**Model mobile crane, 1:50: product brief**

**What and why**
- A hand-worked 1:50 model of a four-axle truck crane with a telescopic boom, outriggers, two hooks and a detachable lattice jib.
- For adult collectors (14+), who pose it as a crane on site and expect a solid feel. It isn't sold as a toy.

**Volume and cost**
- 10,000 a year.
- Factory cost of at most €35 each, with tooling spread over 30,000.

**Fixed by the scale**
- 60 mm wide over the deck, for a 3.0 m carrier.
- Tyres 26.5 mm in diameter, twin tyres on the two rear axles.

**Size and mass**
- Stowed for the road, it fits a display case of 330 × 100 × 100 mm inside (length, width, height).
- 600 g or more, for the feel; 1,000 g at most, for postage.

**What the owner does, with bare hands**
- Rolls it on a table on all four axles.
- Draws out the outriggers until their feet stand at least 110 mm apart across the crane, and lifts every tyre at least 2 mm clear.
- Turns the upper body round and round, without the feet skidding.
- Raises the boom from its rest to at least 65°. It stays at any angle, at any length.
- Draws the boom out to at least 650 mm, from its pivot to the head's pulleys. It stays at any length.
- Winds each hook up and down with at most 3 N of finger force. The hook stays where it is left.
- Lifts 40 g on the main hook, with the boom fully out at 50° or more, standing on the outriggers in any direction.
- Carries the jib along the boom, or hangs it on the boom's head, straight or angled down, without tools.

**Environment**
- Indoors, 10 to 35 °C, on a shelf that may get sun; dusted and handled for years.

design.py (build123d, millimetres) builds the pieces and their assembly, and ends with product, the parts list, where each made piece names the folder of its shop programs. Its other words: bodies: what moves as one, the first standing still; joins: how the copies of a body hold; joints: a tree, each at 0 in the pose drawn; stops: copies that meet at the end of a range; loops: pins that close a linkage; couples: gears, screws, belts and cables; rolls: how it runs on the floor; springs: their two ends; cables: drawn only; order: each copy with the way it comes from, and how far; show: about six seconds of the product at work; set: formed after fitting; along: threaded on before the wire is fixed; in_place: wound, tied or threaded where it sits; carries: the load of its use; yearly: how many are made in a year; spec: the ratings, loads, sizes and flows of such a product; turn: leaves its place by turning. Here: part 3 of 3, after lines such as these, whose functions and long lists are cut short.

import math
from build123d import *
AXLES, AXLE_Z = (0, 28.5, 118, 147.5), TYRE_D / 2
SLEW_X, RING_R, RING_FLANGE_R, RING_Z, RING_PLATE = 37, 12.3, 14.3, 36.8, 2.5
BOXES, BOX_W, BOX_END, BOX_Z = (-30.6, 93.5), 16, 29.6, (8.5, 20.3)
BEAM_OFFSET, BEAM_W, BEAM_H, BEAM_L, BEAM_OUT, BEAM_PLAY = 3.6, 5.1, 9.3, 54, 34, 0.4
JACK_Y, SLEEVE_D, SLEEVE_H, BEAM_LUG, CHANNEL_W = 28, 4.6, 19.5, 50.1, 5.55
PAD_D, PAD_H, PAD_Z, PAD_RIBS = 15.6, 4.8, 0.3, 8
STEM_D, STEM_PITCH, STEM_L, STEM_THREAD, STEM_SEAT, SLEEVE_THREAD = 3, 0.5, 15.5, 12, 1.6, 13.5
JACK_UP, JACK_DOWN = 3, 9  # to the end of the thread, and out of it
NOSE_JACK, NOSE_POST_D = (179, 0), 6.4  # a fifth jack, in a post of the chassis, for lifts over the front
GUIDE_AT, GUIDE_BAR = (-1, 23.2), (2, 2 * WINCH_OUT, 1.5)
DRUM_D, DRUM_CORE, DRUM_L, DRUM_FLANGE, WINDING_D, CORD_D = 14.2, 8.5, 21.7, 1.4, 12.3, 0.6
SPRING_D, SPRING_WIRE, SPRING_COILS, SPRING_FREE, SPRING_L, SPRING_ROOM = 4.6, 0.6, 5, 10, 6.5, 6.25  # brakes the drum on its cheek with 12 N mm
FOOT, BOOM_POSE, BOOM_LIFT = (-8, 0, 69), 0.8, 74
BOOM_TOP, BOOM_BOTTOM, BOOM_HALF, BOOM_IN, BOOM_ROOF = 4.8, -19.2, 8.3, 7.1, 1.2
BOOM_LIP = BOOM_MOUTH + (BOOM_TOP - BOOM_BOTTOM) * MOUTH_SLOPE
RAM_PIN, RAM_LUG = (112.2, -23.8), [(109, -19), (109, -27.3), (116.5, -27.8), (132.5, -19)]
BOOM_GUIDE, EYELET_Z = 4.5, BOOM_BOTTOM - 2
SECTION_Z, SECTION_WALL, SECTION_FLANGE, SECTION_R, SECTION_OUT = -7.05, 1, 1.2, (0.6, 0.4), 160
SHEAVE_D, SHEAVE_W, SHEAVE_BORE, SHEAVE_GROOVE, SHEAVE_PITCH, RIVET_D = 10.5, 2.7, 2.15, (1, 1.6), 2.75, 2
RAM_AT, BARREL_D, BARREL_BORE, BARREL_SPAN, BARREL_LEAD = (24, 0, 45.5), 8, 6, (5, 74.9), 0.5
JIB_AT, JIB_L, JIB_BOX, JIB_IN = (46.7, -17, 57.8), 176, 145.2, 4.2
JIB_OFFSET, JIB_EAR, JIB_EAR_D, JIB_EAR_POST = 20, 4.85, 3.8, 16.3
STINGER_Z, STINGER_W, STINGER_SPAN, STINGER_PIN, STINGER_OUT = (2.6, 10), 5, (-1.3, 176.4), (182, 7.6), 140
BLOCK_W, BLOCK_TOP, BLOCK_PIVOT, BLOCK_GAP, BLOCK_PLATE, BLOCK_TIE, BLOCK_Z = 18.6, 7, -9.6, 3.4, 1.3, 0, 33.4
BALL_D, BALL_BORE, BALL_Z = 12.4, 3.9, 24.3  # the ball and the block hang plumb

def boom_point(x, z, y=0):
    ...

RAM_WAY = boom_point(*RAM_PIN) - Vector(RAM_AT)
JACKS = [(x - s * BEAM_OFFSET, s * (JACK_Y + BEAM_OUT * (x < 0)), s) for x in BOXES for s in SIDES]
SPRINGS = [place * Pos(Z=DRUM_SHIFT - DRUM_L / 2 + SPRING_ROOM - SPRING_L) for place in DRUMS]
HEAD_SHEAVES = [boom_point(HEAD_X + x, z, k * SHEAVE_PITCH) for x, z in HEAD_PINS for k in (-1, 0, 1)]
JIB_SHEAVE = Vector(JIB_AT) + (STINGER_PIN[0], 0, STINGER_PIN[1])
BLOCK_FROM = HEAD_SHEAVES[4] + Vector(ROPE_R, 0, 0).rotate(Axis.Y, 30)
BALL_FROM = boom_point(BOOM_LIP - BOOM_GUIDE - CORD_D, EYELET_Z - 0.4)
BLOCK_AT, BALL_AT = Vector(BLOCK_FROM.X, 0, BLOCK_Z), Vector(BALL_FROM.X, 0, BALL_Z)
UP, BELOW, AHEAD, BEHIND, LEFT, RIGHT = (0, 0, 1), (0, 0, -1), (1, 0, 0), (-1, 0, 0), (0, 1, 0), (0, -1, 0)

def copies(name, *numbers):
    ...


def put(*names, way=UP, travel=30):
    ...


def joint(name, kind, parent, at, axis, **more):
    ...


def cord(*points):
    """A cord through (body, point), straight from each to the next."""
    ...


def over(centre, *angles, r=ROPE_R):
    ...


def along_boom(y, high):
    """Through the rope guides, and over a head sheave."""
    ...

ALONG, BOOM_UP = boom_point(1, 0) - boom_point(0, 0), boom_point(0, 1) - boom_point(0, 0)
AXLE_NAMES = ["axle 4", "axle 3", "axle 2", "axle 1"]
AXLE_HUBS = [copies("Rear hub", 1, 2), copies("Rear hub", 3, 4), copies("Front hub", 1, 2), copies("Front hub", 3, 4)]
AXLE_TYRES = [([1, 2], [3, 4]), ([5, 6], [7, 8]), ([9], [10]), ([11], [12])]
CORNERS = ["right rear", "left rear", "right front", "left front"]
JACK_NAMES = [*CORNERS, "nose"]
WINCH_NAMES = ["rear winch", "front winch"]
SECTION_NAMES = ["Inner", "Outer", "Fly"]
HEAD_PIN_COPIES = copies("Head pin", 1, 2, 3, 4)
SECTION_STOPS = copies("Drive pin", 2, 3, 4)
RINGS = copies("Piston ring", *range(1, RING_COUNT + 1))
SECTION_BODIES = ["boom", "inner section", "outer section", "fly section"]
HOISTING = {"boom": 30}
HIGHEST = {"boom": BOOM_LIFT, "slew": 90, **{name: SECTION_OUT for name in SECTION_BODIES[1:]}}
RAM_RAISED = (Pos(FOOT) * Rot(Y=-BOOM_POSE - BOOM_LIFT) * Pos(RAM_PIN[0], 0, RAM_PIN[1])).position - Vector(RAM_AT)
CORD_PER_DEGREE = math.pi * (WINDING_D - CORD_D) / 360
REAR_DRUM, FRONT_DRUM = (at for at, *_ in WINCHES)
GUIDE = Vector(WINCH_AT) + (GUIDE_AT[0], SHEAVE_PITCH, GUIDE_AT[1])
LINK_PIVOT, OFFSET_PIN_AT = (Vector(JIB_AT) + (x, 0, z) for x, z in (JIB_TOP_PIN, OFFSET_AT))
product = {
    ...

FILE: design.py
    "joins": [
        *[[f"{name}-1", "Chassis-1", "stake"] for name in ("Engine cover", "Boom rest", "Tank", "Corner post", "Battery box", "Air cleaner", "Driver cab")],
        *[[name, "Upper body-1", "stake"] for name in ("Crane cab-1", "Winch frame-1", "Air cleaner-2", "Exhaust stack-1")],
        *[[name, "Upper body-1", "press"] for name in copies("Pivot pin", 1, 2)],
        *[[name, "Boom head-1", "press"] for name in HEAD_PIN_COPIES],
        ["Guide bar-1", "Winch frame-1", "press"],
        *[[name, f"Axle-{k}", "press"] for k, hubs in enumerate(AXLE_HUBS, 1) for name in hubs],
        *[[f"Tyre-{k}", name, "press"] for hubs, tyres in zip(AXLE_HUBS, AXLE_TYRES) for name, numbers in zip(hubs, tyres) for k in numbers],
        *[[f"Jack pad-{k}", f"Jack stem-{k}", "press"] for k in range(1, 6)],
        *[[f"Cord-{k}", f"Drum-{k}", "linked"] for k in (1, 2)],
        *[[f"Crank-{k}", f"Drum-{k}", "press"] for k in (1, 2)],
        *[[f"Friction button-{k}", f"Outrigger beam-{k}", "press"] for k in range(1, 5)],
        *[[name, "Boom base-1", "press"] for name in copies("Friction button", 5, 6)],
        *[[f"Drive pin-{k}", name, "press"] for k, name in enumerate(("Boom base-1", "Boom floor-1", "Inner section-1", "Outer section-1"), 1)],
        *[[f"{name} plug-1", f"{name} section-1", "press"] for name in SECTION_NAMES],
        *[[f"Rope guide-{k}", f"{name} section-1", "glue"] for k, name in enumerate(SECTION_NAMES[:2], 1)],
        ["Jib plug-1", "Jib lattice-1", "press"],
        ["Jib lattice-1", "Boom base-1", "rests"],  # stowed; it also comes off and hangs on the head's ribs
        ["Barrel foot-1", "Barrel-1", "glue"], ["Gland-1", "Barrel-1", "glue"],
        ["Block front-1", "Block back-1", "stake"],
        ["Ball-1", "Ball hook-1", "rests"],
    ],

    "joints": [
        *[joint(name, "hinge", "carrier", (x, 0, AXLE_Z), LEFT) for name, x in zip(AXLE_NAMES, AXLES)],
        *[joint(f"{name} beam", "slide", "carrier", (x, y, BOX_Z[0]), (0, s, 0), range=[JACK_Y - abs(y), JACK_Y + BEAM_OUT - abs(y)], holds_by=[f"Friction button-{k}", "Chassis-1"])
          for k, (name, (x, y, s)) in enumerate(zip(CORNERS, JACKS), 1)],
        *[joint(f"{name} jack", "screw", f"{name} beam" if name in CORNERS else "carrier", (x, y, BOX_Z[0]), UP, pitch=STEM_PITCH, range=[-360 * JACK_DOWN / STEM_PITCH, 360 * JACK_UP / STEM_PITCH], comes_out=True, lifted=True) for name, (x, y, *_) in zip(JACK_NAMES, (*JACKS, NOSE_JACK))],
        joint("slew", "hinge", "carrier", (SLEW_X, 0, RING_Z), UP, after={**HOISTING, "front winch": 90}, holds_by=["Slewing spring-1", "Chassis-1"]),
        *[joint(name, "hinge", "slew", at, LEFT, after=HOISTING, holds_by=[f"Brake spring-{k}", "Winch frame-1"]) for k, (name, at) in enumerate(zip(WINCH_NAMES, (REAR_DRUM, FRONT_DRUM)), 1)],
        # Slewed off its rest, the boom sinks 1.4 degrees more, until the piston meets the barrel's foot
        joint("boom", "hinge", "slew", FOOT, RIGHT, range=[0, BOOM_LIFT], after={"front winch": 90}, holds_by=["Piston ring-1", "Barrel-1"]),
        joint("barrel", "hinge", "slew", RAM_AT, RIGHT, range=[0, math.ceil(RAM_RAISED.get_angle(RAM_WAY))]),
        joint("ram", "slide", "barrel", RAM_AT, RAM_WAY.normalized(), range=[0, math.ceil(RAM_RAISED.length - RAM_WAY.length)]),
        *[joint(name, "slide", parent, FOOT, ALONG, range=[0, SECTION_OUT], holds_by=[f"{piece} plug-1", host]) for name, parent, piece, host in zip(SECTION_BODIES[1:], SECTION_BODIES, SECTION_NAMES, ("Boom base-1", "Inner section-1", "Outer section-1"))],
        joint("offset pin", "slide", "boom", OFFSET_PIN_AT, RIGHT, range=[0, 15], loose=True, holds_by=["Offset pin-1", "Jib link-1"]),
        joint("jib foot", "hinge", "boom", JIB_AT, RIGHT, range=[0, JIB_OFFSET], after={**HOISTING, "front winch": 90}, holds_by=["Jib link-1", "Offset pin-1"]),
        joint("jib link", "hinge", "jib foot", LINK_PIVOT, RIGHT, range=[-4, 74], holds_by=["Offset pin-1", "Jib link-1"]),
        joint("jib extension", "slide", "boom", JIB_AT, AHEAD, range=[0, STINGER_OUT], holds_by=["Jib plug-1", "Jib extension-1"]),
        *[joint(f"sheave {k}", "hinge", "fly section", at, LEFT) for k, at in enumerate(HEAD_SHEAVES, 1)],
        joint("sheave 7", "hinge", "jib extension", JIB_SHEAVE, LEFT),
        joint("block", "cord", "fly section", BLOCK_FROM, BELOW, range=[0, 720], after=HIGHEST),
        joint("hook", "hinge", "block", BLOCK_AT + (0, 0, BLOCK_PIVOT), LEFT, slack=True),
        joint("ball", "cord", "boom", BALL_FROM, BELOW, range=[0, 120], after={**HOISTING, "slew": 90}),  # as reeved for the road; over the head or the jib it reaches the floor from any height
    ],
    "stops": [
        {"joint": "boom", "at": 0, "between": ["Boom base-1", "Boom rest-1"]},
        {"joint": "boom", "at": BOOM_LIFT, "between": ["Boom base-1", "Upper body-1"]},
        *[{"joint": f"{name} beam", "at": end - abs(y), "between": [f"Outrigger beam-{k}", "Chassis-1"]} for k, (name, (_, y, _)) in enumerate(zip(CORNERS, JACKS), 1) for end in (JACK_Y, JACK_Y + BEAM_OUT)],
        *[{"joint": SECTION_BODIES[k], "at": end, "between": [f"{name} section-1", stop]} for k, (name, stop) in enumerate(zip(SECTION_NAMES, SECTION_STOPS), 1) for end in (0, SECTION_OUT)],
        {"joint": "jib foot", "at": JIB_OFFSET, "between": ["Jib foot-1", "Jib lattice-1"]},
        {"joint": "jib extension", "at": 0, "between": ["Jib extension-1", "Jib foot-1"]},
        {"joint": "jib extension", "at": STINGER_OUT, "between": ["Jib extension-1", "Jib lattice-1"]},
    ],
    "loops": [{"between": ["ram", "boom"], "at": boom_point(*RAM_PIN), "axis": LEFT}],
    "couples": [  # the outer layer's ratio; the sections also draw cord as they slide out
        {"follows": "block", "drive": "front winch", "ratio": CORD_PER_DEGREE, "drum": "Drum-2"},
        {"follows": "ball", "drive": "rear winch", "ratio": CORD_PER_DEGREE, "drum": "Drum-1"},
    ],
    "springs": [{"copy": f"Brake spring-{k}", "from": ["slew", place.position], "to": [name, (place * Pos(Z=SPRING_L)).position]} for k, (name, place) in enumerate(zip(WINCH_NAMES, SPRINGS), 1)],
    "rolls": {"along": AHEAD, "wheels": [[name, *copies("Tyre", *right, *left)] for name, (right, left) in zip(AXLE_NAMES, AXLE_TYRES)]},
    "cables": [
        cord(("slew", FRONT_DRUM + (0, 0, WINDING_D / 2)), *along_boom(0, 7.4), ("fly section", over(HEAD_SHEAVES[4], 0)[0]), ("fly section", BLOCK_FROM), ("block", BLOCK_AT + (0, 0, BLOCK_TIE))),
        cord(("slew", over(REAR_DRUM + (0, SHEAVE_PITCH, 0), 130, r=WINDING_D / 2)[0]), *(("slew", at) for at in over(GUIDE, 130, 90, r=(GUIDE_BAR[0] + CORD_D) / 2)), *along_boom(SHEAVE_PITCH, 11.8),
             *(("fly section", at) for at in over(HEAD_SHEAVES[5], 0, -45, -90, -110)), ("boom", boom_point(BOOM_LIP + CORD_D, EYELET_Z - 0.4)), ("boom", BALL_FROM), ("ball", BALL_AT + (0, 0, BALL_D / 2 + 2))),
    ],
    "order": [
        put("Chassis-1"),
        put("Tank-1", "Thrust washer-1", "Engine cover-1", "Boom rest-1", "Corner post-1", "Battery box-1", "Air cleaner-1", "Driver seat-1"),
        put("Driver glazing-1"), put("Driver cab-1"),
        {"group": "winches", "steps": [
            put("Winch frame-1"),
            {"group": "rear drum", "steps": [put("Drum-1"), {"put": ["Cord-1"], "in_place": "wound"}, put("Brake spring-1", way=LEFT)]},
            {"group": "front drum", "steps": [put("Drum-2"), {"put": ["Cord-2"], "in_place": "wound"}, put("Brake spring-2", way=RIGHT)]},
            put("@rear drum", way=BEHIND), put("@front drum", way=AHEAD),
            put("Crank-1", way=RIGHT, travel=35), put("Crank-2", way=LEFT, travel=35), put("Guide bar-1", way=LEFT),
        ]},
        {"group": "cylinder", "steps": [put("Piston rod-1"), *(put(name, way=-RAM_WAY.normalized(), travel=71) for name in (*RINGS[::-1], "Barrel-1", "Barrel foot-1")),
                                        put("Gland-1", way=RAM_WAY.normalized())]},
        {"group": "upper", "steps": [put("Upper body-1"), put("@winches"), put("Exhaust stack-1", "Air cleaner-2"), put("Slewing screw-1", travel=40),
                                     put("@cylinder", travel=40), put("Pivot pin-2", way=LEFT), put("Crane seat-1"), put("Crane glazing-1"), put("Crane cab-1")]},
        put("@upper"), *(put(f"Slewing {name}-1", way=BELOW) for name in ("spring", "washer", "nut")),
        *[{"group": f"{name} jack", "steps": [put(f"Jack pad-{k}"), put(f"Jack stem-{k}")]} for k, name in enumerate(JACK_NAMES, 1)],
        *[{"group": f"{name} beam", "steps": [put(f"Outrigger beam-{k}"), put(f"Friction button-{k}", way=(-s, 0, 0))]} for k, (name, (*_, s)) in enumerate(zip(CORNERS, JACKS), 1)],
        *[put(f"@{name} beam", way=BELOW) for name in CORNERS],
        *[{"group": name, "steps": [put(hubs[0]), *(put(f"Tyre-{n}", way=LEFT) for n in right), put(f"Axle-{k}", way=LEFT),
                                    {"group": f"{name} left", "steps": [put(hubs[1]), *(put(f"Tyre-{n}", way=RIGHT) for n in left)]}, put(f"@{name} left", way=LEFT)]}
          for k, (name, hubs, (right, left)) in enumerate(zip(AXLE_NAMES, AXLE_HUBS, AXLE_TYRES), 1)],
        *[put(f"@{name}", way=BELOW) for name in AXLE_NAMES],
        put("Base plate-1", way=BELOW), put(*copies("Screw", 1, 2, 3, 4), way=BELOW, travel=10),
        *[put(f"@{name} jack", way=BELOW, travel=12) for name in JACK_NAMES],
        # The rope guides are glued on, and wiped inside, before the sections are nested
        *[{"group": SECTION_BODIES[k], "steps": [put(f"{name} section-1"), put(f"{name} plug-1", way=LEFT, travel=16), *([put(f"Rope guide-{k}", way=BOOM_UP)] if k < 3 else [])]} for k, name in enumerate(SECTION_NAMES, 1)],
        {"group": "boom", "steps": [
            put("Boom base-1"), put("Eyelet-1", way=ALONG), put(*copies("Friction button", 5, 6), way=RIGHT),
            {"put": ["Boom floor-1"], "turn": {"at": boom_point(BOOM_LIP - BOOM_GUIDE, BOOM_BOTTOM), "axis": RIGHT, "angle": 1}, "path": [ALONG * -4, BOOM_UP * -30]},
            put("Drive pin-1", way=-BOOM_UP),
            put("@inner section", way=ALONG, travel=220), put(SECTION_STOPS[0], way=-BOOM_UP),
            *[step for k in (1, 2) for step in (put(f"@{SECTION_BODIES[k + 1]}", way=ALONG, travel=220), put(f"Stop block-{k}", way=-BOOM_UP), put(SECTION_STOPS[k], way=-BOOM_UP))],
            put("Boom head-1", way=ALONG),
            *[put(f"Sheave-{k}", way=BOOM_UP if k < 4 else -BOOM_UP) for k in range(1, 7)], put(*HEAD_PIN_COPIES, way=LEFT),
        ]},
        put("@boom", travel=40), put("Pivot pin-1", way=LEFT), put("Rod rivet-1", way=RIGHT),
        {"group": "jib", "steps": [
            put("Jib lattice-1"), put("Jib plug-1", way=LEFT), put("Jib extension-1", way=BEHIND, travel=190), put("Jib link-1"), put("Jib foot-1", way=BEHIND),
            put(*copies("Jib rivet", 1, 2), way=RIGHT), put("Offset pin-1", way=RIGHT), put("Sheave-7", way=AHEAD), put("Tip rivet-1", way=RIGHT),
        ]},
        {"put": ["@jib"], "path": [BOOM_UP * 1.55, [0, -30, 0]]},
        {"group": "block", "steps": [put("Block front-1"), put("Hook-1", way=LEFT), put("Block back-1", way=LEFT)]},
        {"group": "ball", "steps": [put("Ball hook-1"), put("Ball-1")]},
        put("@block", way=BELOW), put("@ball", way=RIGHT),
    ],
    "show": [
        {"move": {f"{name} beam": JACK_Y + BEAM_OUT - abs(y) for name, (_, y, _) in zip(CORNERS, JACKS)}, "seconds": 1},
        {"move": {f"{name} jack": -360 * PAD_Z / STEM_PITCH for name in JACK_NAMES}, "seconds": 0.5},
        {"move": {"boom": 50, "front winch": 360}, "seconds": 1.5},
        {"move": {"slew": -40, **{name: SECTION_OUT / 2 for name in SECTION_BODIES[1:]}}, "seconds": 1.5},
        {"move": {"front winch": 1440, "rear winch": 720}, "seconds": 1.5},
        {"move": {"front winch": 720, "rear winch": 360}, "seconds": 1},
    ],
    "carries": [{"on": ["Hook-1"], "newtons": 0.5}],  # on its jacks; with all sections out, at 50 degrees or more
    "spec": {"size": [291, None, 89], "work": [{"drive": "front winch", "by": "finger", "out": "block", "travel": 360 * CORD_PER_DEGREE, "newtons": 0.5}]},
}
